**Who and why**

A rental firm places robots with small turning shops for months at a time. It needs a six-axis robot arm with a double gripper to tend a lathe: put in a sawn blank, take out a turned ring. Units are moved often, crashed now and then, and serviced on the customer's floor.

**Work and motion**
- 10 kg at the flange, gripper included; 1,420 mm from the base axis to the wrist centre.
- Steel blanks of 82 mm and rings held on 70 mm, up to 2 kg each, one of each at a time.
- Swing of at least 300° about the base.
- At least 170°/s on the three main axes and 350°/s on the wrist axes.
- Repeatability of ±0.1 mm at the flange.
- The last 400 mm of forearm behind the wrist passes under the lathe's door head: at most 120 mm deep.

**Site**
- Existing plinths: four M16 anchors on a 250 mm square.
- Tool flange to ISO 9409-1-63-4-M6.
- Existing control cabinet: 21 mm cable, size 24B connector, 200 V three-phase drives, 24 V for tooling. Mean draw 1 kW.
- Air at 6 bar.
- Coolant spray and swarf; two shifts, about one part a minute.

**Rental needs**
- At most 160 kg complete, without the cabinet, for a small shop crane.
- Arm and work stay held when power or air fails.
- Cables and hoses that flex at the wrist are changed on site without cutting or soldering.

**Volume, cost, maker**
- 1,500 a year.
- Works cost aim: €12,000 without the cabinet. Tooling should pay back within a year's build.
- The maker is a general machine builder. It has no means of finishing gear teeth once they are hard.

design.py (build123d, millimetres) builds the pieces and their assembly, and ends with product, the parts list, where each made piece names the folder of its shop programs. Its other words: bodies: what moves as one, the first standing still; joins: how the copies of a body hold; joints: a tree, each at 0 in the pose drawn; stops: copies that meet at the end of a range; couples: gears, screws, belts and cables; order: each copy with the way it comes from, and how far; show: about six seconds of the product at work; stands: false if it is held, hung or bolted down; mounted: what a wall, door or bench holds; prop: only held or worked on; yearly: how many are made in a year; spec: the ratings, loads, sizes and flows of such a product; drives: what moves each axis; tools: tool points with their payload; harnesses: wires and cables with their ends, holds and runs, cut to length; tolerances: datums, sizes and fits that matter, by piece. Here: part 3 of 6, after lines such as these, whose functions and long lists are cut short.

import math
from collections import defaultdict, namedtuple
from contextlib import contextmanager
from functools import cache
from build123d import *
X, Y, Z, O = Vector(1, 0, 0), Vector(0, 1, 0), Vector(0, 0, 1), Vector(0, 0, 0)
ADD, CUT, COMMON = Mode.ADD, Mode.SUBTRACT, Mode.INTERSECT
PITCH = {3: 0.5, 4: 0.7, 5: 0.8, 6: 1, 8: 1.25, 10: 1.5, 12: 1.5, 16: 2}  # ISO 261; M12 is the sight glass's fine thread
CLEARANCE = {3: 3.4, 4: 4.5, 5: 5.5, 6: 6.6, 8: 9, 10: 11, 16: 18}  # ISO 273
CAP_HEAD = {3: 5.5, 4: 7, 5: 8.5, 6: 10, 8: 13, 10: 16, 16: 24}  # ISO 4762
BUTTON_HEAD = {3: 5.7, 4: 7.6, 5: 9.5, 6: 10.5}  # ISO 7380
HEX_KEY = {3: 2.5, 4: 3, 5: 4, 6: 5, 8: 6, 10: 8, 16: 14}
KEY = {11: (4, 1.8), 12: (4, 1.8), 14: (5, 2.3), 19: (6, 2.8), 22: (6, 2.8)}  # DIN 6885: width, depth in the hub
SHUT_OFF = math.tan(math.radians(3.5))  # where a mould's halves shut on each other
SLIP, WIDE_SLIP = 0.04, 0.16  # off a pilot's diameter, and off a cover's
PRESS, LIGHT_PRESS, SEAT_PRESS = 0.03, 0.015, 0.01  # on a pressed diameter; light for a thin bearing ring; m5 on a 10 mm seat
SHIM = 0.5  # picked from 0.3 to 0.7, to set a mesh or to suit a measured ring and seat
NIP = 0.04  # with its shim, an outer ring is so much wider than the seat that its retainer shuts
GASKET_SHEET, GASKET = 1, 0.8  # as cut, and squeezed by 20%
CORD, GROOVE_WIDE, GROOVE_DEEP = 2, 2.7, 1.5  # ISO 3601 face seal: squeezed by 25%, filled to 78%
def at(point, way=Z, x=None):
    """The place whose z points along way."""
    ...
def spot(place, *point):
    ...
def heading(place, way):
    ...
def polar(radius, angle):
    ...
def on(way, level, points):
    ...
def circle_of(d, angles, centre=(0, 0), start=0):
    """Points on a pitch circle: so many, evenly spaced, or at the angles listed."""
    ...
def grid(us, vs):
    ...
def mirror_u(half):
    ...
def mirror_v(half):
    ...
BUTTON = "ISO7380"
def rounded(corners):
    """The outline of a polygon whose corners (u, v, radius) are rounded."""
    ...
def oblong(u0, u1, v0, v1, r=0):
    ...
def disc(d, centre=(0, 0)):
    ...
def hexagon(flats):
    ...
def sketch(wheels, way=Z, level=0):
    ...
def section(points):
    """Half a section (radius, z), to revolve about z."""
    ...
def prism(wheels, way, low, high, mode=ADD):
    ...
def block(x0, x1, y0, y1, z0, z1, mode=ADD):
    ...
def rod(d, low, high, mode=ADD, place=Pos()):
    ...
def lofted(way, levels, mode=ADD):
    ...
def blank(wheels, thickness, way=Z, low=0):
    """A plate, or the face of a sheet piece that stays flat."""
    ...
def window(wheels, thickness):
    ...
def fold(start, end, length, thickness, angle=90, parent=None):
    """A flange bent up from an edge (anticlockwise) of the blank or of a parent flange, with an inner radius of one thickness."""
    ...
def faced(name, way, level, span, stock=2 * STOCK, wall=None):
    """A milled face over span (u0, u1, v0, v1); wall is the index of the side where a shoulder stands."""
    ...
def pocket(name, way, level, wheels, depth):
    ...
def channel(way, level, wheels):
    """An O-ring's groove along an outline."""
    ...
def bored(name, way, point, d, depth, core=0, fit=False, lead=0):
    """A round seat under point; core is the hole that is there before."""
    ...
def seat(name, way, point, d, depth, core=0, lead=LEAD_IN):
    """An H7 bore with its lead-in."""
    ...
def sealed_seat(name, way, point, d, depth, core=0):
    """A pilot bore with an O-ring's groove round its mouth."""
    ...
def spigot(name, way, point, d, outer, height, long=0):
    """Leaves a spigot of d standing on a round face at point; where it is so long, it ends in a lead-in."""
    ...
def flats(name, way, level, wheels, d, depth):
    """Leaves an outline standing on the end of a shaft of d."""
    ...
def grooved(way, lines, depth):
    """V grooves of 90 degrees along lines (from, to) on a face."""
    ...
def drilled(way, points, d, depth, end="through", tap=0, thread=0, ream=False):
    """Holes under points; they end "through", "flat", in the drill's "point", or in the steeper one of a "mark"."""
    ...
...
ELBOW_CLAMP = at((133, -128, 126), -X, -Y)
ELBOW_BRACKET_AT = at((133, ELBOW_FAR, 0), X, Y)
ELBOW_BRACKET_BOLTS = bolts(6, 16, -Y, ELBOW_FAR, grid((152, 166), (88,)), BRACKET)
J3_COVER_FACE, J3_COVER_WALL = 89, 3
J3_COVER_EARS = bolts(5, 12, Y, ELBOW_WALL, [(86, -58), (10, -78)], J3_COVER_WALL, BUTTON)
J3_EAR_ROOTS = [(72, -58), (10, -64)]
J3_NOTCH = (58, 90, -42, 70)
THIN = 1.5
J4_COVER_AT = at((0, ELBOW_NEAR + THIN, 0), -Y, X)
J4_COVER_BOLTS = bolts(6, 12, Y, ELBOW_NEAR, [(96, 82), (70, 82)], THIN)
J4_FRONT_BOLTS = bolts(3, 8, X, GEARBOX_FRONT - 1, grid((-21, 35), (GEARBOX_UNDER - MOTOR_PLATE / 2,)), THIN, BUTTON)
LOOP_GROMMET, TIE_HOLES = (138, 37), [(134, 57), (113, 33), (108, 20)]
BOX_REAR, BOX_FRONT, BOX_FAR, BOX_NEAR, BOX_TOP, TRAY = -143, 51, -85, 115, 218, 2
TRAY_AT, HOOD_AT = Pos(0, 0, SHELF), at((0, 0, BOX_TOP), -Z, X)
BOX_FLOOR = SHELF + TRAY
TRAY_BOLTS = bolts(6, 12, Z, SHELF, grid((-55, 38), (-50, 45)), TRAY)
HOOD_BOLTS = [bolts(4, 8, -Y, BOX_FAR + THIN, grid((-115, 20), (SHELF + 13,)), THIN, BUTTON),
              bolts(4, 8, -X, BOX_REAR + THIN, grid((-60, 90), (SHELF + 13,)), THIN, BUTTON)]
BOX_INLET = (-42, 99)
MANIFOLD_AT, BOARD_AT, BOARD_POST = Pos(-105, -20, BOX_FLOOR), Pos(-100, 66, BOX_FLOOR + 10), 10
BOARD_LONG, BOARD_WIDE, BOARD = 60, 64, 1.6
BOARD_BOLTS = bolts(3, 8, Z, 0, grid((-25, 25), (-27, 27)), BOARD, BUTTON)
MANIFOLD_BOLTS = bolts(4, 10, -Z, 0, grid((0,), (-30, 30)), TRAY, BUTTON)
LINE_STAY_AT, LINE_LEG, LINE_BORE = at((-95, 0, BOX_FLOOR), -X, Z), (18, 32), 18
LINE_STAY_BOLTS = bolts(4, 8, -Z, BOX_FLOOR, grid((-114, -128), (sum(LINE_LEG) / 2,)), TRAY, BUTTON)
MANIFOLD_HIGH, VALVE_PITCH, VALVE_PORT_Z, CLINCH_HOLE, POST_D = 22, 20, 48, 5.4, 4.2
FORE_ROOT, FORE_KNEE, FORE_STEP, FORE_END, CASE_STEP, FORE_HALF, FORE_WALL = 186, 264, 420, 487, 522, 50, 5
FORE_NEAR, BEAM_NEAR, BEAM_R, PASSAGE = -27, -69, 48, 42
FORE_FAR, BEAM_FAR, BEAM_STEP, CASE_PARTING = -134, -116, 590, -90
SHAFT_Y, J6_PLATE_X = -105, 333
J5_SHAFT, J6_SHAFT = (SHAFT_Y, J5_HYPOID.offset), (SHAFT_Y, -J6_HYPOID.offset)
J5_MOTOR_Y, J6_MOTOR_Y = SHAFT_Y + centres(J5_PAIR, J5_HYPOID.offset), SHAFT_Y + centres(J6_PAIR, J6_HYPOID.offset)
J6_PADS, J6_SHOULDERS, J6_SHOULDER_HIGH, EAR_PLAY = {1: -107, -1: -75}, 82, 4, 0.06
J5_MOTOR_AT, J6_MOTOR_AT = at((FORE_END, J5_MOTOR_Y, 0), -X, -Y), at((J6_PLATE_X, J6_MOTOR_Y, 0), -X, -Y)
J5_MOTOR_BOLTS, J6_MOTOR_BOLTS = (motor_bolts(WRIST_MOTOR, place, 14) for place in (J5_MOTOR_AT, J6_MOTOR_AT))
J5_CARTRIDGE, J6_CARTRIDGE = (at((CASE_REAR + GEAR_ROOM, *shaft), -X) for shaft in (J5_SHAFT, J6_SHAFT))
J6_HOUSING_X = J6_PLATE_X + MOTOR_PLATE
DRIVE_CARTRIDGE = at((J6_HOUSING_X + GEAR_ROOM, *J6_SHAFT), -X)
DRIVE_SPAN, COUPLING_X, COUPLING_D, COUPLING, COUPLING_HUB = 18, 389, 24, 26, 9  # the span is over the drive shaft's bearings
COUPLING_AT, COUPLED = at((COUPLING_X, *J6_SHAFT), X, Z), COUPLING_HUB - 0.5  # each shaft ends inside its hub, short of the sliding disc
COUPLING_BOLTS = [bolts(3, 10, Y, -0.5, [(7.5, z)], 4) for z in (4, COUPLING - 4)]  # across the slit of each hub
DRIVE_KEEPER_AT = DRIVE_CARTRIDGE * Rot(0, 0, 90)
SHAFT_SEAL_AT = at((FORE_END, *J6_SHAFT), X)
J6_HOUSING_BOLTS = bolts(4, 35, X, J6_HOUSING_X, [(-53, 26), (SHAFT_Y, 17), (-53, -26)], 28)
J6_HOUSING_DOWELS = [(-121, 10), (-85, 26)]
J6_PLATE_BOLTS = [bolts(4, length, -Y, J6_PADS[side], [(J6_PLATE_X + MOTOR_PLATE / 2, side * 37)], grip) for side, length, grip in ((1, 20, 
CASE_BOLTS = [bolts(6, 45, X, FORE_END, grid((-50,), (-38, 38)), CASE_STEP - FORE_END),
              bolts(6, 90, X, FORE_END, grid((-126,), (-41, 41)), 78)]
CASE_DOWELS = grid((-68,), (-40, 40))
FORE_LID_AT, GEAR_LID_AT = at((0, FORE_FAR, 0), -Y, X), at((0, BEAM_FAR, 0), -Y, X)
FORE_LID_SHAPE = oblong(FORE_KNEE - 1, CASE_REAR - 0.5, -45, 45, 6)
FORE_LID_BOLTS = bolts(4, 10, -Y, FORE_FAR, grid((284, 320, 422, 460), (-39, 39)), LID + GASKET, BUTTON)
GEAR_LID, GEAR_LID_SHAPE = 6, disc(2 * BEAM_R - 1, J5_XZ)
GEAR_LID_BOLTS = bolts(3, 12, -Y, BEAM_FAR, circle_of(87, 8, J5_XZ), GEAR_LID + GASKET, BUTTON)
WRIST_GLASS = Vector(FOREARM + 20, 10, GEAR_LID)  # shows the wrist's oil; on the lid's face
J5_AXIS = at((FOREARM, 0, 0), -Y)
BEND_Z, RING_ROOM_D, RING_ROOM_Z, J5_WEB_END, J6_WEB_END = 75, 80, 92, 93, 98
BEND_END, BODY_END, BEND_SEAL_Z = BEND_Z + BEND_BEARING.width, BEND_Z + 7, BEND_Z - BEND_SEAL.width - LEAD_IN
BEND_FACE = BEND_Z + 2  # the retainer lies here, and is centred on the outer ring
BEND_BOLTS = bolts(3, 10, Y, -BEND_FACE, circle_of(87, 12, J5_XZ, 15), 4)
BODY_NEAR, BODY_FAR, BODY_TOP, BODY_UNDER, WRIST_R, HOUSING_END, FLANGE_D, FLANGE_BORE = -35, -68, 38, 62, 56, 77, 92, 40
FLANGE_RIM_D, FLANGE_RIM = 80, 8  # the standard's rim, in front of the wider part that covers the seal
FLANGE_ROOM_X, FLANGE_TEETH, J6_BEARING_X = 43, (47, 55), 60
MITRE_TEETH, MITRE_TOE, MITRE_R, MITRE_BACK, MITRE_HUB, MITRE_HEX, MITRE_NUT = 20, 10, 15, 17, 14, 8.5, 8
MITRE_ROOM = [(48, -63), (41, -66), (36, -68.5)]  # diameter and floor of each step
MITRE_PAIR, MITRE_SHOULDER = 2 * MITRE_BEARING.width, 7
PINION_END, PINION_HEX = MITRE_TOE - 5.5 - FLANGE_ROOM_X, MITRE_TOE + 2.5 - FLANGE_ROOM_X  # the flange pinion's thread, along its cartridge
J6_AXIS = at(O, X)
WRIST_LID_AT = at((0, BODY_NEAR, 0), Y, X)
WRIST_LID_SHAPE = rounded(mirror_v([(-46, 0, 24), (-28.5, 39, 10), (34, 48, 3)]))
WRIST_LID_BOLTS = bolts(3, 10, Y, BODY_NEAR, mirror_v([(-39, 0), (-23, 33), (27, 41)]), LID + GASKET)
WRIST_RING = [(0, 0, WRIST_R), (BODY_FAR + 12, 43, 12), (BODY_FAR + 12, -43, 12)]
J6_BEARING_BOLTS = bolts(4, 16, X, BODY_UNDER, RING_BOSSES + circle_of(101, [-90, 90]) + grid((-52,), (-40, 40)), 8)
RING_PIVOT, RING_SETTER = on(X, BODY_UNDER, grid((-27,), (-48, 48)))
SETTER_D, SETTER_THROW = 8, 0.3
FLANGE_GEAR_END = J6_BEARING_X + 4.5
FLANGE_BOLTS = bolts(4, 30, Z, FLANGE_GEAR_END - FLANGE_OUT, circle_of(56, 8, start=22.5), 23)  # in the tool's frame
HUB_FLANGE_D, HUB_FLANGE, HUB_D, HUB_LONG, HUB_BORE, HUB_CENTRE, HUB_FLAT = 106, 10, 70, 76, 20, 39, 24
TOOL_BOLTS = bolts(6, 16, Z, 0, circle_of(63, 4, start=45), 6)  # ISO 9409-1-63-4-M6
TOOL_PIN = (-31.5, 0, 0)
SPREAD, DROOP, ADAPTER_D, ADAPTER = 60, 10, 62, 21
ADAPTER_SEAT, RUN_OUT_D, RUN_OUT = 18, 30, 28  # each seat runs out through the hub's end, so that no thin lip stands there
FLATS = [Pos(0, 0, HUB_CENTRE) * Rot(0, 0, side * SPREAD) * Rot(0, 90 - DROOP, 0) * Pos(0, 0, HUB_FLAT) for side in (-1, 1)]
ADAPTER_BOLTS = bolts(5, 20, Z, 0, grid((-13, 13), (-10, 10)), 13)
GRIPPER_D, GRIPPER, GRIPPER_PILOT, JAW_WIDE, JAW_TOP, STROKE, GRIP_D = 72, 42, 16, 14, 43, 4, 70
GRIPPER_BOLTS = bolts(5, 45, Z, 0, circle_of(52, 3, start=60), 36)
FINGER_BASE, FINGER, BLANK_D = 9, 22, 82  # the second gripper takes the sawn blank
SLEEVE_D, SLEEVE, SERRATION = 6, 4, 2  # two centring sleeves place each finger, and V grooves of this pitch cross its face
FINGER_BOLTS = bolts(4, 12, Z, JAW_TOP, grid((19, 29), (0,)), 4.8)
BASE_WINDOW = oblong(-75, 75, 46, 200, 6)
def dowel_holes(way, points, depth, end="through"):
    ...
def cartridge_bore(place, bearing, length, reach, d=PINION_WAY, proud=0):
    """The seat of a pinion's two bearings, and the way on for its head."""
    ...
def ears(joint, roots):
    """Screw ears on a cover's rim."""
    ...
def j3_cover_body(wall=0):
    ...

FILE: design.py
def j3_cover_notch():
    """Opens the cover toward the J4 motor; its sides lean like those of the turret cover's notch."""
    low, high = ELBOW_WALL - 1, ELBOW_NEAR + 4
    with BuildPart() as p:
        lofted(Y, [(y, oblong(*[edge + side * (high - y) * SHUT_OFF for edge, side in zip(J3_NOTCH, (-1, 1, -1, 1))])) for y in (low, high)])
    return p.part


def make_j3_motor_cover():
    with BuildPart() as p:
        add(j3_cover_body())
        ears(J3_COVER_EARS, J3_EAR_ROOTS)
        add(j3_cover_body(J3_COVER_WALL), mode=CUT)
        add(j3_cover_notch(), mode=CUT)
    return p.part


# ---------------------------------------------------------------- turned pieces and gears but for flange and gripper


def make_cable_tube():
    low, ledge = CARRIER_Z - TUBE_COLLAR, CARRIER_Z - GROOVE_DEEP
    with BuildPart() as p:
        turned([(TUBE_COLLAR_D - SLIP, low, ledge), (TUBE_RING_D, ledge, CARRIER_Z), (TUBE_SEAL.bore, CARRIER_Z, DECK - 1)], [(TUBE_BORE, low, DECK - 1)])
    return p.part


def spur_gear(pair, count, bore, low, high, hub):
    """A keyed gear; hub is (diameter, from, to)."""
    with BuildPart() as p:
        rows = sorted([(pair.module * (count + 2), low, high), hub], key=lambda row: row[1])
        turned(rows, [(bore, rows[0][1], rows[-1][2])], 0.3)
        hobbed(pair, count, low, high)
        keywayed(bore, rows[0][1], rows[-1][2])
    return p.part


def make_j1_pinion():
    teeth_end = CENTRE_GEAR_Z + CENTRE_GEAR + 1 - DECK
    return spur_gear(J1_PAIR, J1_PAIR.pinion, J1_MOTOR.shaft_d, -J1_MOTOR.shaft, teeth_end, (32, teeth_end, -J1_MOTOR.collar))


def motor_pinion(pair):
    return spur_gear(pair, pair.pinion, WRIST_MOTOR.shaft_d, -WRIST_MOTOR.shaft, -16, (20, -16, -WRIST_MOTOR.collar))


def cartridge_wheel(pair):
    return spur_gear(pair, pair.wheel, PINION_BEARING.bore, WHEEL_HUB, WHEEL_END, (HUB_OF_WHEEL, 0, WHEEL_HUB))


def make_j4_motor_pinion():
    return motor_pinion(J4_PAIR)


def make_j5_motor_pinion():
    return motor_pinion(J5_PAIR)


def make_wrist_motor_pinion():
    return motor_pinion(J6_PAIR)


def make_j4_spur_wheel():
    return cartridge_wheel(J4_PAIR)


def make_j5_spur_wheel():
    return cartridge_wheel(J5_PAIR)


def make_wrist_spur_wheel():
    return cartridge_wheel(J6_PAIR)


def make_flange_pinion():
    """In one with its shaft, so that no key has play; the driven mitre is drawn onto its hexagon."""
    low, high = (x - FLANGE_ROOM_X for x in FLANGE_TEETH)
    with BuildPart() as p:
        turned([(MITRE_NUT, PINION_END, PINION_HEX), (MITRE_BEARING.bore + SEAT_PRESS, PINION_HEX, 0), (MITRE_HUB, 0, low),
                (FLANGE_PAIR.module * (FLANGE_PAIR.pinion + 2), low, high)], edge=0.3)
        flats("hexagon", -Z, PINION_END, hexagon(MITRE_HEX - SLIP), MITRE_BEARING.bore, -PINION_END - MITRE_PAIR)
        hobbed(FLANGE_PAIR, FLANGE_PAIR.pinion, low, high)
    return p.part


def make_centre_gear():
    joint = CENTRE_BOLTS.seen_from(Pos(0, 0, CENTRE_GEAR_Z))
    with BuildPart() as p:
        turned([(J1_PAIR.module * (J1_PAIR.wheel + 2), 0, CENTRE_GEAR)], [(CENTRE_PILOT, 0, CENTRE_GEAR)])
        hobbed(J1_PAIR, J1_PAIR.wheel, 0, CENTRE_GEAR)
        cleared(joint, sunk=CENTRE_GEAR - joint.grip)
    return p.part


def make_flange_gear():
    low, high = FLANGE_TEETH
    with BuildPart() as p:
        turned([(HUB_SEAL.bore, BODY_TOP - 1, low), (FLANGE_PAIR.module * (FLANGE_PAIR.wheel + 2), low, high),
                (ROLL_SEAL.bore, high, J6_BEARING_X), (ROLL_BEARING.bore, J6_BEARING_X, FLANGE_GEAR_END)],
               [(FLANGE_BORE, BODY_TOP - 1, FLANGE_GEAR_END)])
        hobbed(FLANGE_PAIR, FLANGE_PAIR.wheel, low, high)
        tapped(FLANGE_BOLTS.seen_from(Pos(0, 0, -FLANGE_OUT)))
    return p.part


def make_tool_flange():
    """ISO 9409-1-63-4-M6; its 40 H7 pilot is the passage for the tool lines."""
    shoulder, lip = J6_BEARING_X + ROLL_BEARING.width - FLANGE_OUT, HOUSING_END + 1 - FLANGE_OUT
    with BuildPart() as p:
        turned([(ROLL_BEARING.bore, shoulder - 5, shoulder), (ROLL_SEAL.bore, shoulder, lip), (FLANGE_D, lip, -FLANGE_RIM), (FLANGE_RIM_D, -FLANGE_RIM, 0)],
               [(FLANGE_BORE, shoulder - 5, 0)])
        cleared(FLANGE_BOLTS, sunk=-FLANGE_BOLTS.heads[0].Z)
        tapped(TOOL_BOLTS)
        drilled(Z, [TOOL_PIN], 6, 8, "point", ream=True)
        marked((0, FLANGE_D / 2, lip + 4), Y)
    return p.part


def make_j4_hub():
    seat_x = J4_RING_BACK - J4_RING_WEB
    with BuildPart() as p:
        turned([(HUB_SEAL.bore, HUB_REAR, seat_x), (70 - SLIP, seat_x, J4_RING_BACK), (90, J4_RING_BACK, OIL_ROOM_END - 2),
                (ROLL_SEAL.bore, OIL_ROOM_END - 2, J4_BEARING_X - SHIM), (ROLL_BEARING.bore, J4_BEARING_X - SHIM, ROOT_X - 0.5)],
               [(PASSAGE, HUB_REAR, ROOT_X - 0.5)])
        cleared(ROOT_BOLTS.seen_from(J6_AXIS))
        web = OIL_ROOM_END - 2 - J4_RING_BACK
        tapped(J4_RING_BOLTS.seen_from(J4_AXIS), through=web)
    return p.part


def make_j4_bearing_retainer():
    low, joint = NOSE - RETAINER, RETAINER_BOLTS.seen_from(J4_AXIS)
    with BuildPart() as p:
        turned([(RETAINER_D - WIDE_SLIP, low, NOSE)], [(ROLL_SEAL.outer, low, low + 8), (78, low + 8, NOSE)])
        cleared(joint, sunk=RETAINER - joint.grip)
    return p.part


def make_j5_bearing_retainer():
    low = -BEAM_NEAR
    with BuildPart() as p:
        turned([(2 * BEAM_R, low, BEND_FACE)],
               [(BEND_SEAL.bore + 2, low, BEND_SEAL_Z), (BEND_SEAL.outer, BEND_SEAL_Z, BEND_Z), (BEND_BEARING.outer + SLIP, BEND_Z, BEND_FACE)])
        cleared(BEND_BOLTS.seen_from(J5_AXIS), sunk=BEND_FACE - low - BEND_BOLTS.grip)
    return p.part


def make_j4_seal_plate():
    low = CHAMBER_END - SEAL_PLATE
    with BuildPart() as p:
        turned([(CHAMBER_D - WIDE_SLIP, low, CHAMBER_END)], [(50, low, CHAMBER_END - HUB_SEAL.width), (HUB_SEAL.outer, CHAMBER_END - HUB_SEAL.width, CHAMBER_END)])
        cleared(SEAL_PLATE_BOLTS.seen_from(J4_AXIS))
    return p.part


def seal_sleeve(seal, bearing, low, high):
    """A hard ring on a casting's pilot: the lip runs on it, and the bearing stands on its end."""
    with BuildPart() as p:
        turned([(seal.bore, low, high)], [(bearing.bore - 2 * PRESS, low, high)], 0.3)
    return p.part


def make_j4_seal_sleeve():
    return seal_sleeve(ROLL_SEAL, ROLL_BEARING, NOSE - RETAINER, FORE_ROOT)


def make_j5_seal_sleeve():
    return seal_sleeve(BEND_SEAL, BEND_BEARING, -BODY_FAR, BEND_Z)


def shaft_spacer(bearing, long):
    with BuildPart() as p:
        turned([(round(1.4 * bearing.bore), 0, long)], [(bearing.bore + 0.2, 0, long)], 0)
    return p.part


def make_mitre_spacer():
    """As long as the J5 ring's shoulder between the two outer rings."""
    return shaft_spacer(MITRE_BEARING, MITRE_SHOULDER)


def make_inner_spacer(axis):
    """Ground to one length with the outer spacer, so that the bearings keep the preload that is ground into their rings."""
    return shaft_spacer(CARTRIDGES[axis][0], SPACERS[axis])


def make_outer_spacer(axis):
    bearing, long = CARTRIDGES[axis][0], SPACERS[axis]
    with BuildPart() as p:
        turned([(bearing.outer - 0.2, 0, long)], [(math.ceil(0.78 * bearing.outer), 0, long)], 0)
    return p.part


def make_stop_pin():
    with BuildPart() as p:
        turned([(STOP_D + PRESS, -STOP_SEAT, 0), (STOP_BODY, 0, BUFFER), (STOP_BODY + 3, BUFFER, BUFFER + 3)], edge=0.3)
    return p.part


def key_shape(d):
    """DIN 6885 form A, on +x."""
    half = KEY[d][0] / 2
    return [(0, KEY_FROM + half, half), (0, KEY_TO - half, half)]


def keyseat(d):
    width, depth = KEY[d]
    pocket("keyseat", X, d / 2, key_shape(d), width - depth + 0.2)


def make_j6_drive_shaft():
    (d, _, width), end = DRIVE_BEARING, DRIVE_CARTRIDGE.position.X - COUPLING_X - COUPLED
    with BuildPart() as p:
        turned([(SHAFT_SEAL.bore, end, -DRIVE_SPAN - 1), (d, -DRIVE_SPAN - 1, width - DRIVE_SPAN), (15, width - DRIVE_SPAN, -width),
                (d, -width, THREAD_FROM), (SHAFT_NUT, THREAD_FROM, SHAFT_END)])
        keyseat(d)
    return p.part


def make_gripper_hub():
    with BuildPart() as p:
        turned([(FLANGE_BORE - SLIP, -4, 0), (HUB_FLANGE_D, 0, HUB_FLANGE), (HUB_D, HUB_FLANGE, HUB_LONG)],
               [(32, -4, 12), (HUB_BORE, 12, HUB_LONG)], 1)
        cleared(TOOL_BOLTS, sunk=HUB_LONG - TOOL_BOLTS.grip)
        drilled(-Z, [TOOL_PIN], 6 + DOWEL_PLAY, 8, "point", ream=True)
        for flat in FLATS:
            bored("adapter seat", heading(flat, Z), spot(flat, 0, 0, ADAPTER_SEAT), ADAPTER_D + 0.2, ADAPTER_SEAT)
            bored("seat's run-out", heading(flat, Z), spot(flat, -RUN_OUT, 0, ADAPTER_SEAT), RUN_OUT_D, ADAPTER_SEAT)
            tapped(ADAPTER_BOLTS.seen_from(flat.inverse()))
    return p.part


def make_gripper_adapter():
    with BuildPart() as p:
        turned([(ADAPTER_D, 0, ADAPTER), (GRIPPER_PILOT - SLIP, ADAPTER, ADAPTER + 3)], edge=1)
        cleared(ADAPTER_BOLTS, sunk=ADAPTER - ADAPTER_BOLTS.grip)
        tapped(GRIPPER_BOLTS.seen_from(Pos(0, 0, -ADAPTER)))
    return p.part


def make_gripper_finger(work_d):
    face, top = work_d / 2, JAW_TOP + FINGER
    with BuildPart() as p:
        blank(oblong(13, face + 12, -JAW_WIDE / 2, JAW_WIDE / 2, 2), FINGER, low=JAW_TOP)
        faced("step", Z, JAW_TOP + FINGER_BASE, (10, face, -10, 10), FINGER - FINGER_BASE, wall=1)
        cleared(FINGER_BOLTS, sunk=FINGER_BASE - FINGER_BOLTS.grip)
        drilled(-Z, FINGER_BOLTS.below(FINGER_BOLTS.grip), SLEEVE_D, SLEEVE / 2 + 0.6, "flat", ream=True)
        grooved(-X, [on(X, face, grid((-JAW_WIDE, JAW_WIDE), (top - SERRATION * k,))) for k in range(1, 5)], 0.8)
    return p.part


def make_workpiece():
    with BuildPart() as p:
        turned([(GRIP_D, 0, 16), (80, 16, 38)], [(30, 0, 36), (58, 36, 38)], 1)
    return p.part


# ---------------------------------------------------------------- milled plates but for their edges


def motor_seat(place, joint):
    """Pilot bore, O-ring groove and threads for a wrist motor, through its plate."""
    sealed_seat("motor pilot", joint.way, place.position, WRIST_MOTOR.pilot, MOTOR_PLATE)
    tapped(joint, through=MOTOR_PLATE)


def make_j4_motor_plate():
    with BuildPart() as p:
        blank(oblong(GEARBOX_REAR + 4, GEARBOX_FRONT - 1, -37, ELBOW_NEAR - 2, 10), MOTOR_PLATE, Z, GEARBOX_UNDER - MOTOR_PLATE)
        motor_seat(J4_MOTOR_AT, J4_MOTOR_BOLTS)
        cleared(J4_PLATE_BOLTS)
        cleared(J4_THROUGH_BOLTS, under=WRIST_MOTOR.flange)
        channel(Z, GEARBOX_UNDER, J4_ROOM_SEAL)
        threaded(-Z, [J4_DRAIN], 10, MOTOR_PLATE, through=MOTOR_PLATE)
        tapped(J4_FRONT_BOLTS)
        dowel_holes(-Z, on(Z, GEARBOX_UNDER - MOTOR_PLATE, J4_PLATE_DOWELS), MOTOR_PLATE)
    return p.part


def make_j5_motor_plate():
    with BuildPart() as p:
        blank(rounded(mirror_v([(FORE_NEAR, 49, 3), (FORE_FAR, 47.5, 4)])), MOTOR_PLATE, X, FORE_END)
        motor_seat(J5_MOTOR_AT, J5_MOTOR_BOLTS)
        seat("shaft seal", -X, SHAFT_SEAL_AT.position, SHAFT_SEAL.outer, SHAFT_SEAL.width)
        drilled(-X, [SHAFT_SEAL_AT.position], 12, MOTOR_PLATE)
        for joint in CASE_BOLTS:
            cleared(joint, under=joint.grip - MOTOR_PLATE, from_behind=True)
        dowel_holes(-X, on(X, FORE_END, CASE_DOWELS), MOTOR_PLATE)
    return p.part


J6_ROOM = [(J6_MOTOR_Y, 0, 21.5), (*J6_SHAFT, 22.5)]


def make_j6_motor_plate():
    (upper, lower), (upper_ear, lower_ear) = J6_PADS.values(), (joint.heads[0].Y for joint in J6_PLATE_BOLTS)
    near, far, tip = J6_MOTOR_Y + 30, SHAFT_Y - 25, (J6_SHOULDERS - EAR_PLAY) / 2
    shape = rounded([(near, -30, 4), (near, 30, 4), (upper, 30, 3), (upper, tip, 1), (upper_ear, tip, 1), (upper_ear, 30, 3), (far, 30, 4),
                     (far, -24, 4), (lower_ear, -30, 4), (lower_ear, -tip, 1), (lower, -tip, 1), (lower, -30, 3)])
    with BuildPart() as p:
        blank(shape, MOTOR_PLATE, X, J6_PLATE_X)
        motor_seat(J6_MOTOR_AT, J6_MOTOR_BOLTS)
        threaded(-X, J6_HOUSING_BOLTS.below(J6_HOUSING_BOLTS.grip + MOTOR_PLATE), 4, MOTOR_PLATE, through=MOTOR_PLATE)
        dowel_holes(-X, on(X, J6_PLATE_X, J6_HOUSING_DOWELS), MOTOR_PLATE)
        for joint in J6_PLATE_BOLTS:
            cleared(joint)
    return p.part

def make_j6_gear_housing():
    """Packed with grease when it is closed; the other wrist rooms share their oil through open bearings."""
    floor, boss = DRIVE_CARTRIDGE.position.X, (J6_HOUSING_X + J6_HOUSING_BOLTS.grip, *J6_SHAFT)
    length = GEAR_ROOM + DRIVE_SPAN + 2
    with BuildPart() as p:
        blank([(-43, -26, 4), (-43, 26, 4), (-87, 26, 4), (-123, 11, 6), (*J6_SHAFT, 25)], length, X, J6_HOUSING_X)
        pocket("spur room", -X, J6_HOUSING_X, J6_ROOM, floor - J6_HOUSING_X)
        spigot("bearing boss", X, boss, 30, 160, length - J6_HOUSING_BOLTS.grip)
        cartridge_bore(DRIVE_CARTRIDGE, DRIVE_BEARING, DRIVE_SPAN, 2)
        tapped(KEEPER_BOLTS.seen_from(DRIVE_KEEPER_AT.inverse()), through=J6_HOUSING_BOLTS.grip - GEAR_ROOM)
        drilled(-X, on(X, J6_HOUSING_X, J6_HOUSING_DOWELS), DOWEL_D, 8, "point", ream=True)
        cleared(J6_HOUSING_BOLTS, from_behind=True)
    return p.part


def make_j6_bearing_housing():
    lip = J6_BEARING_X + ROLL_BEARING.width + SHIM - NIP
    with BuildPart() as p:
        blank(WRIST_RING, HOUSING_END - BODY_UNDER, X, BODY_UNDER)
        seat("J6 bearing", -X, (BODY_UNDER, 0, 0), ROLL_BEARING.outer, lip - BODY_UNDER)
        seat("flange seal", -X, (lip, 0, 0), ROLL_SEAL.outer, HOUSING_END - 2 - lip)
        bored("seal's shoulder", -X, (HOUSING_END - 2, 0, 0), ROLL_SEAL.bore + 2, 2)
        drilled(-X, [RING_PIVOT], DOWEL_D, 6, "point", ream=True)
        pocket("setter's slot", -X, BODY_UNDER, [(RING_SETTER.Y, RING_SETTER.Z + side * 2 * SETTER_THROW, SETTER_D / 2) for side in (-1, 1)], HOUSING_END - BODY_UNDER)
        marked((HOUSING_END - 4, 0, WRIST_R), Z)
        cleared(J6_BEARING_BOLTS, sunk=HOUSING_END - J6_BEARING_BOLTS.heads[0].X)
    return p.part


# ---------------------------------------------------------------- sheet


def flat_piece(shape, thickness, joint, *windows):
    with BuildPart() as p:
        blank(shape, thickness)
        for opening in windows:
            window(opening, thickness)
        drilled(Z, [(head.X, head.Y, thickness) for head in joint.heads], CLEARANCE[joint.size], thickness)
    return p.part


def make_bearing_keeper():
    return flat_piece(KEEPER_SHAPE, KEEPER, KEEPER_BOLTS, disc(20))


def make_pinion_keeper():
    return flat_piece(oblong(-THRUST_HALF, THRUST_HALF, -THRUST_HALF, THRUST_HALF, 5.5), THRUST_KEEPER, THRUST_BOLTS, disc(THRUST_WINDOW))


def make_j6_pinion_keeper():
    return flat_piece(J6_KEEPER_SHAPE, THRUST_KEEPER, J6_KEEPER_BOLTS, disc(19.5))


def make_elbow_lid():
    return flat_piece(ELBOW_LID_SHAPE, LID, ELBOW_LID_BOLTS.seen_from(ELBOW_LID_AT), disc(LID_HOLE, J4_YZ))


def make_elbow_lid_gasket():
    return flat_piece(ELBOW_LID_SHAPE, GASKET_SHEET, ELBOW_LID_BOLTS.seen_from(ELBOW_LID_AT), disc(CHAMBER_D + 1, J4_YZ))


def make_forearm_cover():
    return flat_piece(FORE_LID_SHAPE, LID, FORE_LID_BOLTS.seen_from(FORE_LID_AT))


def make_forearm_gasket():
    return flat_piece(FORE_LID_SHAPE, GASKET_SHEET, FORE_LID_BOLTS.seen_from(FORE_LID_AT), oblong(FORE_KNEE + 7, FORE_END, -33, 33, 6))


def make_gear_cover():
    with BuildPart() as p:
        blank(GEAR_LID_SHAPE, GEAR_LID)
        cleared(GEAR_LID_BOLTS.seen_from(GEAR_LID_AT * Pos(0, 0, GASKET)), GEAR_LID)
        threaded(Z, [WRIST_GLASS], 12, GEAR_LID, through=GEAR_LID)
    return p.part


def make_gear_cover_gasket():
    return flat_piece(GEAR_LID_SHAPE, GASKET_SHEET, GEAR_LID_BOLTS.seen_from(GEAR_LID_AT), disc(RING_ROOM_D - 3, J5_XZ))


def make_wrist_cover():
    return flat_piece(WRIST_LID_SHAPE, LID, WRIST_LID_BOLTS.seen_from(WRIST_LID_AT))


def make_wrist_gasket():
    return flat_piece(WRIST_LID_SHAPE, GASKET_SHEET, WRIST_LID_BOLTS.seen_from(WRIST_LID_AT), disc(MITRE_ROOM[0][0]))


def make_panel_gasket():
    return flat_piece(PANEL_SHAPE, GASKET_SHEET, PANEL_BOLTS.seen_from(PANEL_AT), BASE_WINDOW)


def make_connector_plate():
    with BuildPart() as p:
        blank(PANEL_SHAPE, PANEL)
        window([(u + SOCKET_UV[0], v + SOCKET_UV[1], r) for u, v, r in oblong(-18, 18, -56, 56, 2)], PANEL)  # size 24B cut-out
        window([(u + BATTERY_UV[0], v + BATTERY_UV[1], r) for u, v, r in oblong(-30, 30, -30, 30, 12)], PANEL)
        window(disc(14.5, AIR_UV), PANEL)
        cleared(PANEL_BOLTS.seen_from(PANEL_AT))
        cleared(BASE_BRACKET_BOLTS.seen_from(PANEL_AT))
        tapped(SOCKET_BOLTS.seen_from(SOCKET_AT.inverse() * PANEL_AT), through=PANEL)
        tapped(BATTERY_BOLTS.seen_from(BATTERY_AT.inverse() * PANEL_AT), through=PANEL)
        tapped(EARTH_BOLT, through=PANEL)
    return p.part


def make_base_clamp_bracket():
    reach = BASE_CLAMP.position.X - PANEL_X
    with BuildPart() as p:
        blank(rounded(mirror_v([(2 * BRACKET, -15, 0), (reach - 30, -15, 10), (reach - 15, -29, 6), (reach + 15, -29, 4)])), BRACKET)
        fold((2 * BRACKET, 15), (2 * BRACKET, -15), 36, BRACKET)
        tapped(clamp_bolts(BASE_CLAMP, 50).seen_from(BASE_BRACKET_AT), through=BRACKET)
        tapped(BASE_BRACKET_BOLTS.seen_from(BASE_BRACKET_AT), through=BRACKET)
    return p.part


def make_elbow_clamp_bracket():
    with BuildPart() as p:
        blank(rounded([(-2 * BRACKET, 76, 0), (-2 * BRACKET, 100, 0), (-38, 100, 6), (-38, 154, 4), (-70, 154, 4), (-70, 96, 4), (-50, 76, 4)]), BRACKET)
        fold((-2 * BRACKET, 76), (-2 * BRACKET, 100), 30, BRACKET)
        tapped(clamp_bolts(ELBOW_CLAMP, 50).seen_from(ELBOW_BRACKET_AT), through=BRACKET)
        cleared(ELBOW_BRACKET_BOLTS.seen_from(ELBOW_BRACKET_AT))
    return p.part


def make_cover_stay():
    """Stands on the deck and takes the screw in the turret cover's slope."""
    with BuildPart() as p:
        blank(oblong(2 * STAY, STAY_HIGH, -STAY_HALF, STAY_HALF), STAY)
        fold((2 * STAY, STAY_HALF), (2 * STAY, -STAY_HALF), 30, STAY)
        fold((STAY_HIGH, -STAY_HALF), (STAY_HIGH, STAY_HALF), 2 * STAY_TAB, STAY, STAY_BEND)
        cleared(STAY_BOLTS.seen_from(STAY_AT))
        tapped(COVER_SCREW.seen_from(STAY_AT), through=STAY)
    return p.part


def make_tool_line_stay():
    (far, near), eye = LINE_LEG, ELBOW_UP - BOX_FLOOR
    with BuildPart() as p:
        blank(rounded([(2 * STAY, far, 0), (eye - 24, far, 8), (eye - 14, -15, 8), (eye + 15, -15, 8), (eye + 15, near, 8), (2 * STAY, near, 0)]), STAY)
        window(disc(HUB_BORE, (eye, 0)), STAY)
        fold((2 * STAY, near), (2 * STAY, far), 30, STAY)
        tapped(LINE_STAY_BOLTS.seen_from(LINE_STAY_AT), through=STAY)
    return p.part


def make_harness_guard():
    low, high, half = ARM_CLAMPS[0].position.Z - 25, ARM_CLAMPS[1].position.Z + 25, 34
    with BuildPart() as p:
        blank(oblong(low, high, -half, half), GUARD)
        fold((low, -half), (high, -half), 34, GUARD)
        fold((high, half), (low, half), 34, GUARD)
        for joint in ARM_CLAMP_BOLTS:
            cleared(joint.seen_from(GUARD_AT), GUARD)
    return p.part


def make_j4_motor_cover():
    front, deep, prop = GEARBOX_FRONT - 1 - THIN, 98, 9  # the floor runs on, to prop the cover against a push
    under, knee, chin, brow = (131, -45), (131, -18), (front, 42), (front, GEARBOX_UNDER - 0.5)
    shape = [(78, -60, 0), (*under, 0), (*knee, 0), (*chin, 0), (*brow, 0), (165, brow[1], 2), (165, 62, 2), (104, 62, 2), (104, 90, 3), (63, 90, 3),
             (63, 74, 3), (86, 74, 2), (86, 36, 2), (78, 36, 1)]
    with BuildPart() as p:
        blank(rounded(shape), THIN)
        window(disc(30, LOOP_GROMMET), THIN)
        drilled(Z, on(Z, THIN, TIE_HOLES), 3, THIN)
        floor = fold(shape[0][:2], under, deep + prop, THIN)
        down = (floor.end - floor.start).normalized().cross(Z)
        fold(floor.end + down * deep, floor.end + down, 26, THIN, 75, floor)
        fold(Vector(knee) * 0.95 + Vector(chin) * 0.05, Vector(knee) * 0.03 + Vector(chin) * 0.97, deep, THIN)
        fold(Vector(chin) + Y * 2, brow, deep, THIN)
        for joint in (J4_COVER_BOLTS, J4_FRONT_BOLTS):
            cleared(joint.seen_from(J4_COVER_AT))
    return p.part


def make_valve_box_tray():
    rear, front = BOX_REAR + THIN + 2 * TRAY, BOX_FRONT - 2 * TRAY
    far, near = BOX_FAR + THIN + 2 * TRAY, BOX_NEAR - THIN - 0.5
    with BuildPart() as p:
        blank(oblong(rear, front, far, near), TRAY)
        window(disc(20, BOX_INLET), TRAY)
        fold((front, far + 2), (front, near), BOX_TOP - SHELF - 2 * TRAY - 2 * THIN, TRAY)
        fold((rear + 2, far), (front - 2, far), 18, TRAY)
        fold((rear, near), (rear, far + 2), 18, TRAY)
        cleared(TRAY_BOLTS.seen_from(TRAY_AT))
        cleared(LINE_STAY_BOLTS.seen_from(TRAY_AT))
        drilled(X, [(BOX_FRONT, 0, ELBOW_UP - SHELF)], LID_HOLE, TRAY)
        for joint in HOOD_BOLTS:
            drilled(joint.way, joint.seen_from(TRAY_AT).below(THIN), CLINCH_HOLE, TRAY)
        cleared(MANIFOLD_BOLTS.seen_from(MANIFOLD_AT.inverse() * TRAY_AT))
        drilled(Z, [spot(TRAY_AT.inverse() * BOARD_AT, p) for p in BOARD_BOLTS.below(BOARD + BOARD_POST)], POST_D, TRAY)
    return p.part


def make_valve_box_hood():
    rear, near, far, drop = BOX_REAR + 2 * THIN, 2 * THIN - BOX_NEAR, -2 * THIN - BOX_FAR, BOX_TOP - SHELF - 2 * THIN
    with BuildPart() as p:
        blank(oblong(rear, BOX_FRONT, near, far), THIN)
        fold((rear, near), (BOX_FRONT, near), drop, THIN)
        fold((BOX_FRONT, far), (rear, far), drop, THIN)
        fold((rear, far), (rear, near), drop, THIN)
        for joint in HOOD_BOLTS:
            cleared(joint.seen_from(HOOD_AT))
    return p.part


def make_valve_board():
    with BuildPart() as p:
        blank(oblong(-BOARD_LONG / 2, BOARD_LONG / 2, -BOARD_WIDE / 2, BOARD_WIDE / 2), BOARD)
        drilled(Z, BOARD_BOLTS.heads, 3.2, BOARD)
    return p.part


# ---------------------------------------------------------------- standard parts


def plain(outside, inside=(), edge=0.3):
    with BuildPart() as p:
        turned(outside, inside, edge)
    return p.part


def plain_threads(joint, depth=None):
    drilled(joint.way, joint.below(joint.grip), joint.size, depth or joint.thread, "flat")


def threads_of(joint, depth=None):
    ends = zip(joint.below(joint.grip), joint.below(joint.grip + (depth or joint.thread)))
    return [{"male": False, "d": joint.size, "pitch": PITCH[joint.size], "from": a, "to": b} for a, b in ends]


def male(d, start, end, pitch=None):
    return [{"male": True, "d": d, "pitch": pitch or PITCH[d], "from": [0, 0, start], "to": [0, 0, end]}]


def make_screw(size, length, kind="ISO4762"):
    with BuildPart() as p:
        if kind == BUTTON:
            high, key, rim = 0.55 * size, HEX_KEY[size] * 0.8, BUTTON_HEAD[size] / 2
            turned([(size, -length, 0), (2 * rim, 0, 0.08 * size)], edge=0)
            dome = Edge.make_three_point_arc((rim, 0, 0.08 * size), (0.76 * rim, 0, 0.37 * size), (0.4 * size, 0, high))
            rest = Wire.make_polygon([dome @ 1, (0, 0, high), (0, 0, 0.08 * size), dome @ 0], close=False)
            revolve(Face(Wire([dome, *rest.edges()])), Axis.Z)
        else:
            high, key = size, HEX_KEY[size]
            turned([(size, -length, 0), (CAP_HEAD[size], 0, high)], edge=0.08 * size)
        prism(hexagon(key), Z, 0.45 * high, high, CUT)
    return p.part


def make_hub_screw(joint):
    """With its captive washer, which spreads the preload on the aluminium."""
    d, thickness = WASHERS[joint.size]
    with BuildPart() as p:
        add(make_screw(joint.size, joint.length))
        rod(d, -thickness, 0)
    return p.part


def make_anchor_bolt():
    return make_screw(FOOT_BOLTS.size, FOOT_BOLTS.grip)  # drawn down to the floor that it goes into


def make_nut(size, flats, high):
    with BuildPart() as p:
        prism(hexagon(flats), Z, 0, high)
        rod(size, 0, high, CUT)
    return p.part


def make_key():
    width, depth = KEY[PINION_BEARING.bore]
    top = PINION_BEARING.bore / 2 + depth - 0.2
    with BuildPart() as p:
        prism(key_shape(PINION_BEARING.bore), X, top - width, top)
    return p.part


def make_washer(bore, d, thickness):
    return plain([(d, 0, thickness)], [(bore, 0, thickness)], 0)


def make_shim(bore):
    return make_washer(bore + 0.1, SHIMS[bore] - 0.1, SHIM)


def make_coupling():
    """Oldham's: two slit clamping hubs and a sliding disc with a wider bore, drawn as one."""
    with BuildPart() as p:
        turned([(COUPLING_D, 0, COUPLING_HUB), (COUPLING_D - 1, COUPLING_HUB, COUPLING - COUPLING_HUB), (COUPLING_D, COUPLING - COUPLING_HUB, COUPLING)],
               [(SHAFT_SEAL.bore, 0, COUPLING_HUB), (SHAFT_SEAL.bore + 4, COUPLING_HUB, COUPLING - COUPLING_HUB), (SHAFT_SEAL.bore, COUPLING - COUPLING_HUB, COUPLING)])
        for joint, low, root in zip(COUPLING_BOLTS, (0, COUPLING - COUPLING_HUB), (COUPLING_HUB - 1, COUPLING - COUPLING_HUB)):
            block(0, COUPLING_D, -0.5, 0.5, low, low + COUPLING_HUB, CUT)
            block(0, COUPLING_D, 0, COUPLING_D, root, root + 1, CUT)
            cleared(joint, sunk=8)
            plain_threads(joint)
    return p.part


def make_eccentric_pin():
    with BuildPart() as p:
        turned([(DOWEL_D - BOND, -DOWEL_SEAT, 1)], edge=0.3)
        prism(disc(SETTER_D, (SETTER_THROW, 0)), Z, 0, 12)
        prism(hexagon(3), Z, 8, 12, CUT)
    return p.part


def make_inner_ring(size):
    return plain([(size.bore + 0.32 * (size.outer - size.bore), 0, size.width)], [(size.bore, 0, size.width)])


def make_outer_ring(size):  # balls or rollers and cage as one ring
    race, shield, w = size.outer - 0.3 * (size.outer - size.bore), size.bore + 0.32 * (size.outer - size.bore) + 0.1, size.width
    return plain([(size.outer, 0, w)], [(race, 0, 0.4), (shield, 0.4, w - 0.4), (race, w - 0.4, w)], 0.15)


def make_seal(size):
    bore, outer, w = size.bore / 2, size.outer / 2, size.width
    with BuildPart() as p:  # as fitted, without the oversize that grips bore and shaft
        revolve(section([(bore, 0), (outer, 0), (outer, w), (outer - 1.2, w), (outer - 1.2, 1.5), (bore + 1.4, 1.5), (bore + 1.4, w - 0.5), (bore, w - 0.5)]), Axis.Z)
    return p.part


def make_o_ring(bore):
    with BuildPart() as p:
        Torus((bore + CORD) / 2, CORD / 2)
    return p.part


def make_j4_plate_o_ring():
    """As it lies in its groove."""
    path = sketch(J4_ROOM_SEAL).outer_wire()
    with BuildPart() as p:
        with BuildSketch(Plane(path @ 0, x_dir=Z, z_dir=path % 0)):
            Circle(CORD / 2)
        sweep(path=path)
    return p.part


def make_port_plug(size):
    with BuildPart() as p:
        turned([(size, -6, 0)], edge=0)
        chamfer(p.edges().sort_by(Axis.Z)[0], 0.6)
        prism(hexagon(size / 2), Z, -2.4, 0, CUT)
    return p.part


def make_clinch_nut():
    return plain([(CLINCH_HOLE, -0.9, 0), (7.9, 0, 2)], [(4, -0.9, 2)], 0)


def make_grommet(hole, wall, bore, lip=3):
    return plain([(hole + 6, -wall - 2, -wall), (hole, -wall, 0), (hole + 8, 0, lip)], [(bore, -wall - 2, lip)], 0.8)


def make_cable_bush(hole, bore, long=8):
    return plain([(hole + 0.4, -long, 0), (hole + 4, 0, 2)], [(bore, -long, 2)], 0.8)


def make_cable_clamp(bore):
    with BuildPart() as p:  # two halves and their insert as one
        prism(oblong(-CLAMP_LONG / 2, CLAMP_LONG / 2, -CLAMP_WIDE / 2, CLAMP_WIDE / 2, 3), Z, 0, CLAMP_HIGH)
        prism(disc(bore, (0, CLAMP_HIGH / 2)), X, -CLAMP_LONG, CLAMP_LONG, CUT)
        fillet([e for e in p.edges().filter_by(GeomType.CIRCLE) if abs(e.radius - bore / 2) < 0.01], 3)
        cleared(clamp_bolts(Pos(), 50))
    return p.part


def make_eye_bolt():
    with BuildPart() as p:  # DIN 580 M8
        turned([(8, -13, 0), (20, 0, 6)])
        with Locations(Pos(0, 0, 18.5) * Rot(90, 0, 0)):
            Torus(14, 4)
    return p.part


def make_plug(size, head, high, length):
    with BuildPart() as p:
        turned([(size, -length, 0), (head, 0, high)])
        prism(hexagon(size / 2), Z, high - 3, high, CUT)
    return p.part


def make_grease_nipple():
    with BuildPart() as p:
        turned([(6, -6, 0), (4.5, 0, 6), (6.5, 6, 10)], edge=1)
        prism(hexagon(7), Z, 0, 3)
    return p.part


# ---------------------------------------------------------------- servo motors and reducers


def motor_socket(motor, encoder):
    """Mouth of the power socket on the brake, or of the encoder's socket."""
    if encoder:
        return Vector(motor.encoder_d / 2 + SOCKET_HIGH, 0, motor.body + motor.brake + motor.encoder / 2 - 2)
    return Vector(motor.brake_d / 2 + SOCKET_HIGH, 0, motor.body + motor.brake / 2)


def socket_boss(mouth, d, way=X):
    rod(d + 4, -SOCKET_HIGH - 2, 0, place=at(mouth, way))
    rod(d, -PLUG_IN - 0.5, 0, CUT, at(mouth, way))
    rod(d + 1, -PLUG_IN - 0.5, 1.6 - PLUG_IN, CUT, at(mouth, way))


def plug_outlet(d):
    """Where the lead leaves an elbow plug whose insert is d across."""
    return Vector(d + 12, 0, d / 2 + 3.5)


def make_motor_plug(d):
    """Four fingers latch in the socket's groove; key, contacts, release sleeve and sealing ring are left out."""
    r = d / 2
    with BuildPart() as p:
        revolve(section([(r - 0.5, 0), (r - 0.5, -PLUG_IN), (r - 0.2, -PLUG_IN), (r + LATCH, 1.5 - PLUG_IN), (r, 1.5 - PLUG_IN), (r, 0)]), Axis.Z)
        with PolarLocations(0, 2, angular_range=180):
            Box(d + 2, 1.5, 2 * PLUG_IN, mode=CUT)
        turned([(d + 4, 0, d + 5.5)])
        prism(disc(d + 2, (0, plug_outlet(d).Z)), X, 0, plug_outlet(d).X)
    return p.part


def make_motor_stator(motor):
    half, corner = motor.square / 2, (motor.circle - CAP_HEAD[motor.screw] - 3) / 2 * math.sqrt(2)
    flat = corner - half
    with BuildPart() as p:
        prism(oblong(-half, half, -half, half, round(half + 2 - polar(motor.circle / 2, 45)[0])), Z, 0, motor.flange)
        prism(rounded(mirror_u([(flat, -half, 2), (half, -flat, 2), (half, flat, 2), (flat, half, 2)])), Z, motor.flange, motor.body)
        turned([(motor.pilot - SLIP, -motor.spigot, 1)])
        rod(motor.square / 2 + 1, motor.flange, motor.body - 4, CUT)
        rod(motor.shaft_d + 3.1, -motor.spigot, motor.body, CUT)
        rod(motor.seal[0], -motor.spigot, motor.seal[1] - motor.spigot, CUT)
        cleared(motor_bolts(motor, Pos(), 0))
    return p.part


def make_motor_seal(motor):
    """Its lip faces the gear room."""
    return at((0, 0, motor.seal[1] - motor.spigot), -Z) * make_seal(Bearing(motor.shaft_d + 3, *motor.seal))


def make_motor_rotor(motor):
    journal, (width, depth) = motor.shaft_d + 3, KEY[motor.shaft_d]
    with BuildPart() as p:
        turned([(motor.shaft_d - SLIP, 1 - motor.shaft, -motor.collar),
                (journal, -motor.collar, motor.flange + 0.5),
                (motor.square / 2, motor.flange + 0.5, motor.body - 4.5), (journal, motor.body - 4.5, motor.body + 3),
                (motor.brake_d - 12, motor.body + 3, motor.body + 7), (journal, motor.body + 7, motor.body + motor.brake + 6),
                (motor.encoder_d - 16, motor.body + motor.brake + 6, motor.body + motor.brake + 8)])
        block(0, motor.shaft_d / 2 + depth - 0.2, -width / 2, width / 2, 2 - motor.shaft, -motor.collar - 2)
        plain_threads(draw_screw(motor))
    return p.part


def make_motor_brake(motor):
    low, high = motor.body, motor.body + motor.brake
    with BuildPart() as p:
        turned([(motor.brake_d, low, high)], [(motor.brake_d - 10, low, low + 7.3), (motor.shaft_d + 3.1, low + 7.3, high)], 1)
        socket_boss(motor_socket(motor, False), motor.plug)
    return p.part


def make_motor_encoder(motor):
    low = motor.body + motor.brake
    with BuildPart() as p:
        rod(motor.encoder_d, low, low + motor.encoder)
        fillet(p.edges().sort_by(Axis.Z)[-1], motor.encoder / 4)
        rod(motor.encoder_d - 10, low, low + motor.encoder - 6, CUT)
        socket_boss(motor_socket(motor, True), ENCODER_PLUG)
    return p.part


def input_d(reducer):
    return reducer.module * reducer.teeth


def crank_places(reducer):
    return [Pos(*p, reducer.recess - reducer.inset) for p in circle_of(reducer.module * (reducer.teeth + reducer.crank) + 2 * MESH_GAP, 3, start=60)]


def carrier_posts(reducer, play=0):
    return [disc(reducer.hub / 7 + play, p) for p in circle_of(reducer.hub - 24, POSTS)]


def make_reducer_case(reducer, joint, threads=False):
    start, end = reducer.recess - reducer.inset, reducer.length - 7
    with BuildPart() as p:
        turned([(reducer.pilot - SLIP, -reducer.inset, 0), (reducer.outer, 0, reducer.flange), (reducer.body, reducer.flange, end)],
               [(reducer.pilot - 8, -reducer.inset, start + HOLD_FROM - 1), (reducer.body - 8, start + HOLD_FROM - 1, start + OUTPUT_FROM), (reducer.hub + 0.1, start + OUTPUT_FROM, end)])
        with Locations((0, 0, start + DISC_FROM + DISC)), PolarLocations(reducer.body / 2 - 4, reducer.pins):
            Cylinder(2, 2 * DISC + 1)
        if threads:
            plain_threads(joint, reducer.flange)
        else:
            cleared(joint)
    return p.part


def make_reducer_carrier(reducer, joint):
    start, hollow = reducer.recess - reducer.inset, reducer is J1_REDUCER
    hold = (start + HOLD_FROM, start + DISC_FROM - 1)
    with BuildPart() as p:
        turned([(reducer.hub - SLIP, start + OUTPUT_FROM, reducer.length)], [(TUBE_SEAL.bore + 0.1 if hollow else GREASE_WAY, start + OUTPUT_FROM, reducer.length)])
        turned([(reducer.hub, *hold)], [(SLEEVE_BEARING.outer - 5 if hollow else 2 * GREASE_WAY, *hold)])
        for post in carrier_posts(reducer):
            prism(post, Z, hold[1], start + OUTPUT_FROM)
        drilled(-Z, [place.position for place in crank_places(reducer)], 10, OUTPUT_FROM, "flat")
        if hollow:
            rod(SLEEVE_BEARING.outer + BOND, hold[0], hold[0] + SLEEVE_BEARING.width, CUT)
            cleared(joint)
            drilled(Z, [spot(J1_REDUCER_AT.inverse(), J1_RISER)], RISER_D, reducer.length - start - OUTPUT_FROM)
        else:
            plain_threads(joint)
    return p.part


def make_reducer_crank(reducer):
    with BuildPart() as p:
        turned([(reducer.module * reducer.crank, 0.5, CRANK_GEAR), (10, CRANK_GEAR, OUTPUT_FROM)])
        for k, side in enumerate((1, -1)):
            prism(disc(15, (side * ECCENTRIC, 0)), Z, DISC_FROM + k * (DISC + 1), DISC_FROM + DISC + k * (DISC + 1))
    return p.part


def make_cycloid_disc(reducer, second):
    lobes, mean, side = reducer.pins - 1, reducer.body / 2 - 6.2 - 2 * ECCENTRIC, -1 if second else 1
    low = DISC_FROM + reducer.recess - reducer.inset + second * (DISC + 1)
    crest = lambda k: Vector(*polar(mean + side * ECCENTRIC * math.sin(k * math.pi / 2), 90 * k / lobes), low) + X * side * ECCENTRIC
    with BuildPart() as p:  # the lobes are drawn just clear of the pins
        extrude(Face(Wire([Edge.make_three_point_arc(crest(k), crest(k + 1), crest(k + 2)) for k in range(0, 4 * lobes, 2)])), DISC, dir=Z)
        holes = [disc(15, (place.position.X + side * ECCENTRIC, place.position.Y)) for place in crank_places(reducer)]
        extrude([sketch(hole, Z, low) for hole in (*holes, *carrier_posts(reducer, 3), disc(input_d(reducer) + 2))], DISC, dir=Z, mode=CUT)
    return p.part


def make_input_gear(motor, reducer):
    """A keyed sleeve on the motor's shaft, and the pinion as a stub ahead of it."""
    tip = -motor.shaft - motor.nose
    with BuildPart() as p:  # drawn at the pitch circle
        turned([(input_d(reducer), tip, tip + CRANK_GEAR), (motor.shaft_d + 11, tip + CRANK_GEAR, -motor.collar)],
               [(CLEARANCE[motor.draw[0]], tip, -motor.shaft), (motor.shaft_d, -motor.shaft, -motor.collar)], 0.3)
        keywayed(motor.shaft_d, -motor.shaft, -motor.collar)
    return p.part


def make_j1_input_sleeve():
    bore, low, high = SLEEVE_BEARING.bore + LIGHT_PRESS, SLEEVE_Z + SLEEVE_BEARING.width, GEAR_CEILING + SLEEVE_BEARING.width
    with BuildPart() as p:
        turned([(bore, SLEEVE_Z, low), (60, low, low + 2), (input_d(J1_REDUCER), low + 2, CENTRE_GEAR_Z - 9), (86, CENTRE_GEAR_Z - 9, CENTRE_GEAR_Z),
                (CENTRE_PILOT - SLIP, CENTRE_GEAR_Z, GEAR_CEILING), (bore, GEAR_CEILING, high)], [(47, SLEEVE_Z, high)])
        plain_threads(CENTRE_BOLTS, 9)
    return p.part


# ---------------------------------------------------------------- matched hypoid and mitre sets


J6_THREAD, J6_TAIL = (0, 8), J6_CARTRIDGE.position.X - COUPLING_X - COUPLING + COUPLED


def spirals(gears):
    """The tangents of the pinion's and the ring's spiral angle, at the middle of the teeth."""
    radius = (gears.inner + gears.outer) / 2
    skew = math.asin(gears.offset / radius)
    pinion = (gears.teeth / gears.starts * gears.d / 2 / radius - math.cos(skew)) / math.sin(skew)
    return pinion, math.tan(math.atan(pinion) - skew)


def make_hypoid_pinion(axis):
    """The front bearing stands close behind the head. J4 and J5 end in a keyseat, J6 in a hard, ground shank for its seal and coupling."""
    gears, (bearing, length) = HYPOIDS[axis], CARTRIDGES[axis]
    collar, lead, r = -length - SHIM, math.pi * gears.d / spirals(gears)[0], gears.d / 2
    pitch = lead / gears.starts
    flanks = section([(radius, z * pitch) for radius, z in ((r - 1.5, -0.34), (r, -0.2), (r, 0.2), (r - 1.5, 0.34))])
    tooth = Solid.sweep(flanks, Wire([Edge.make_helix(lead, gears.root - gears.tip + pitch, r, lefthand=gears.hand == LEFT)]), is_frenet=True)
    with BuildPart() as p:
        rod(gears.d - 2 * HYPOID_TOOTH, gears.tip - lead, gears.root + lead)
        with Locations((0, 0, gears.tip - pitch / 2)), PolarLocations(0, gears.starts, 20):
            add(tooth)
        rod(2 * gears.d, gears.tip, gears.root, COMMON)
        if axis == "J6":
            turned([(gears.neck + 0.2, gears.root, collar - 10), (14, collar - 10, collar), (bearing.bore, collar, J6_THREAD[1]),
                    (SHAFT_SEAL.bore, J6_THREAD[1], J6_TAIL)], edge=0.3)
        else:
            turned([(gears.neck, gears.root, collar), (bearing.bore, collar, THREAD_FROM), (SHAFT_NUT, THREAD_FROM, SHAFT_END)], edge=0.3)
            keyseat(bearing.bore)
    return p.part

def ring_teeth(gears, face, way):
    """Tooth gaps in a ring gear's face: spirals of the other hand than the pinion's."""
    radii, gap = (gears.inner - 1, (gears.inner + gears.outer) / 2, gears.outer + 1), 150 / gears.teeth
    sweep = lambda r: gears.hand * way.Z * math.degrees(math.log(r / radii[0]) * spirals(gears)[1])
    near, far = (Edge.make_three_point_arc(*[(*polar(r, start + sweep(r)), face) for r in radii]) for start in (0, gap))
    first = Face(Wire([near, Edge.make_line(near @ 1, far @ 1), far, Edge.make_line(far @ 0, near @ 0)]))
    gaps = [Rot(0, 0, 360 * k / gears.teeth) * first for k in range(gears.teeth)]
    extrude(gaps, HYPOID_TOOTH, dir=-way, mode=CUT)


def make_j4_ring_gear():
    face, web = J4_PINION_XY[0] + J4_HYPOID.d / 2 + MESH_GAP, J4_RING_BACK - J4_RING_WEB
    with BuildPart() as p:
        turned([(2 * J4_HYPOID.outer, face, J4_RING_BACK)], [(2 * J4_HYPOID.inner, face, web), (70, web, J4_RING_BACK)], 0)
        ring_teeth(J4_HYPOID, face, -Z)
        cleared(J4_RING_BOLTS.seen_from(J4_AXIS))
    return p.part
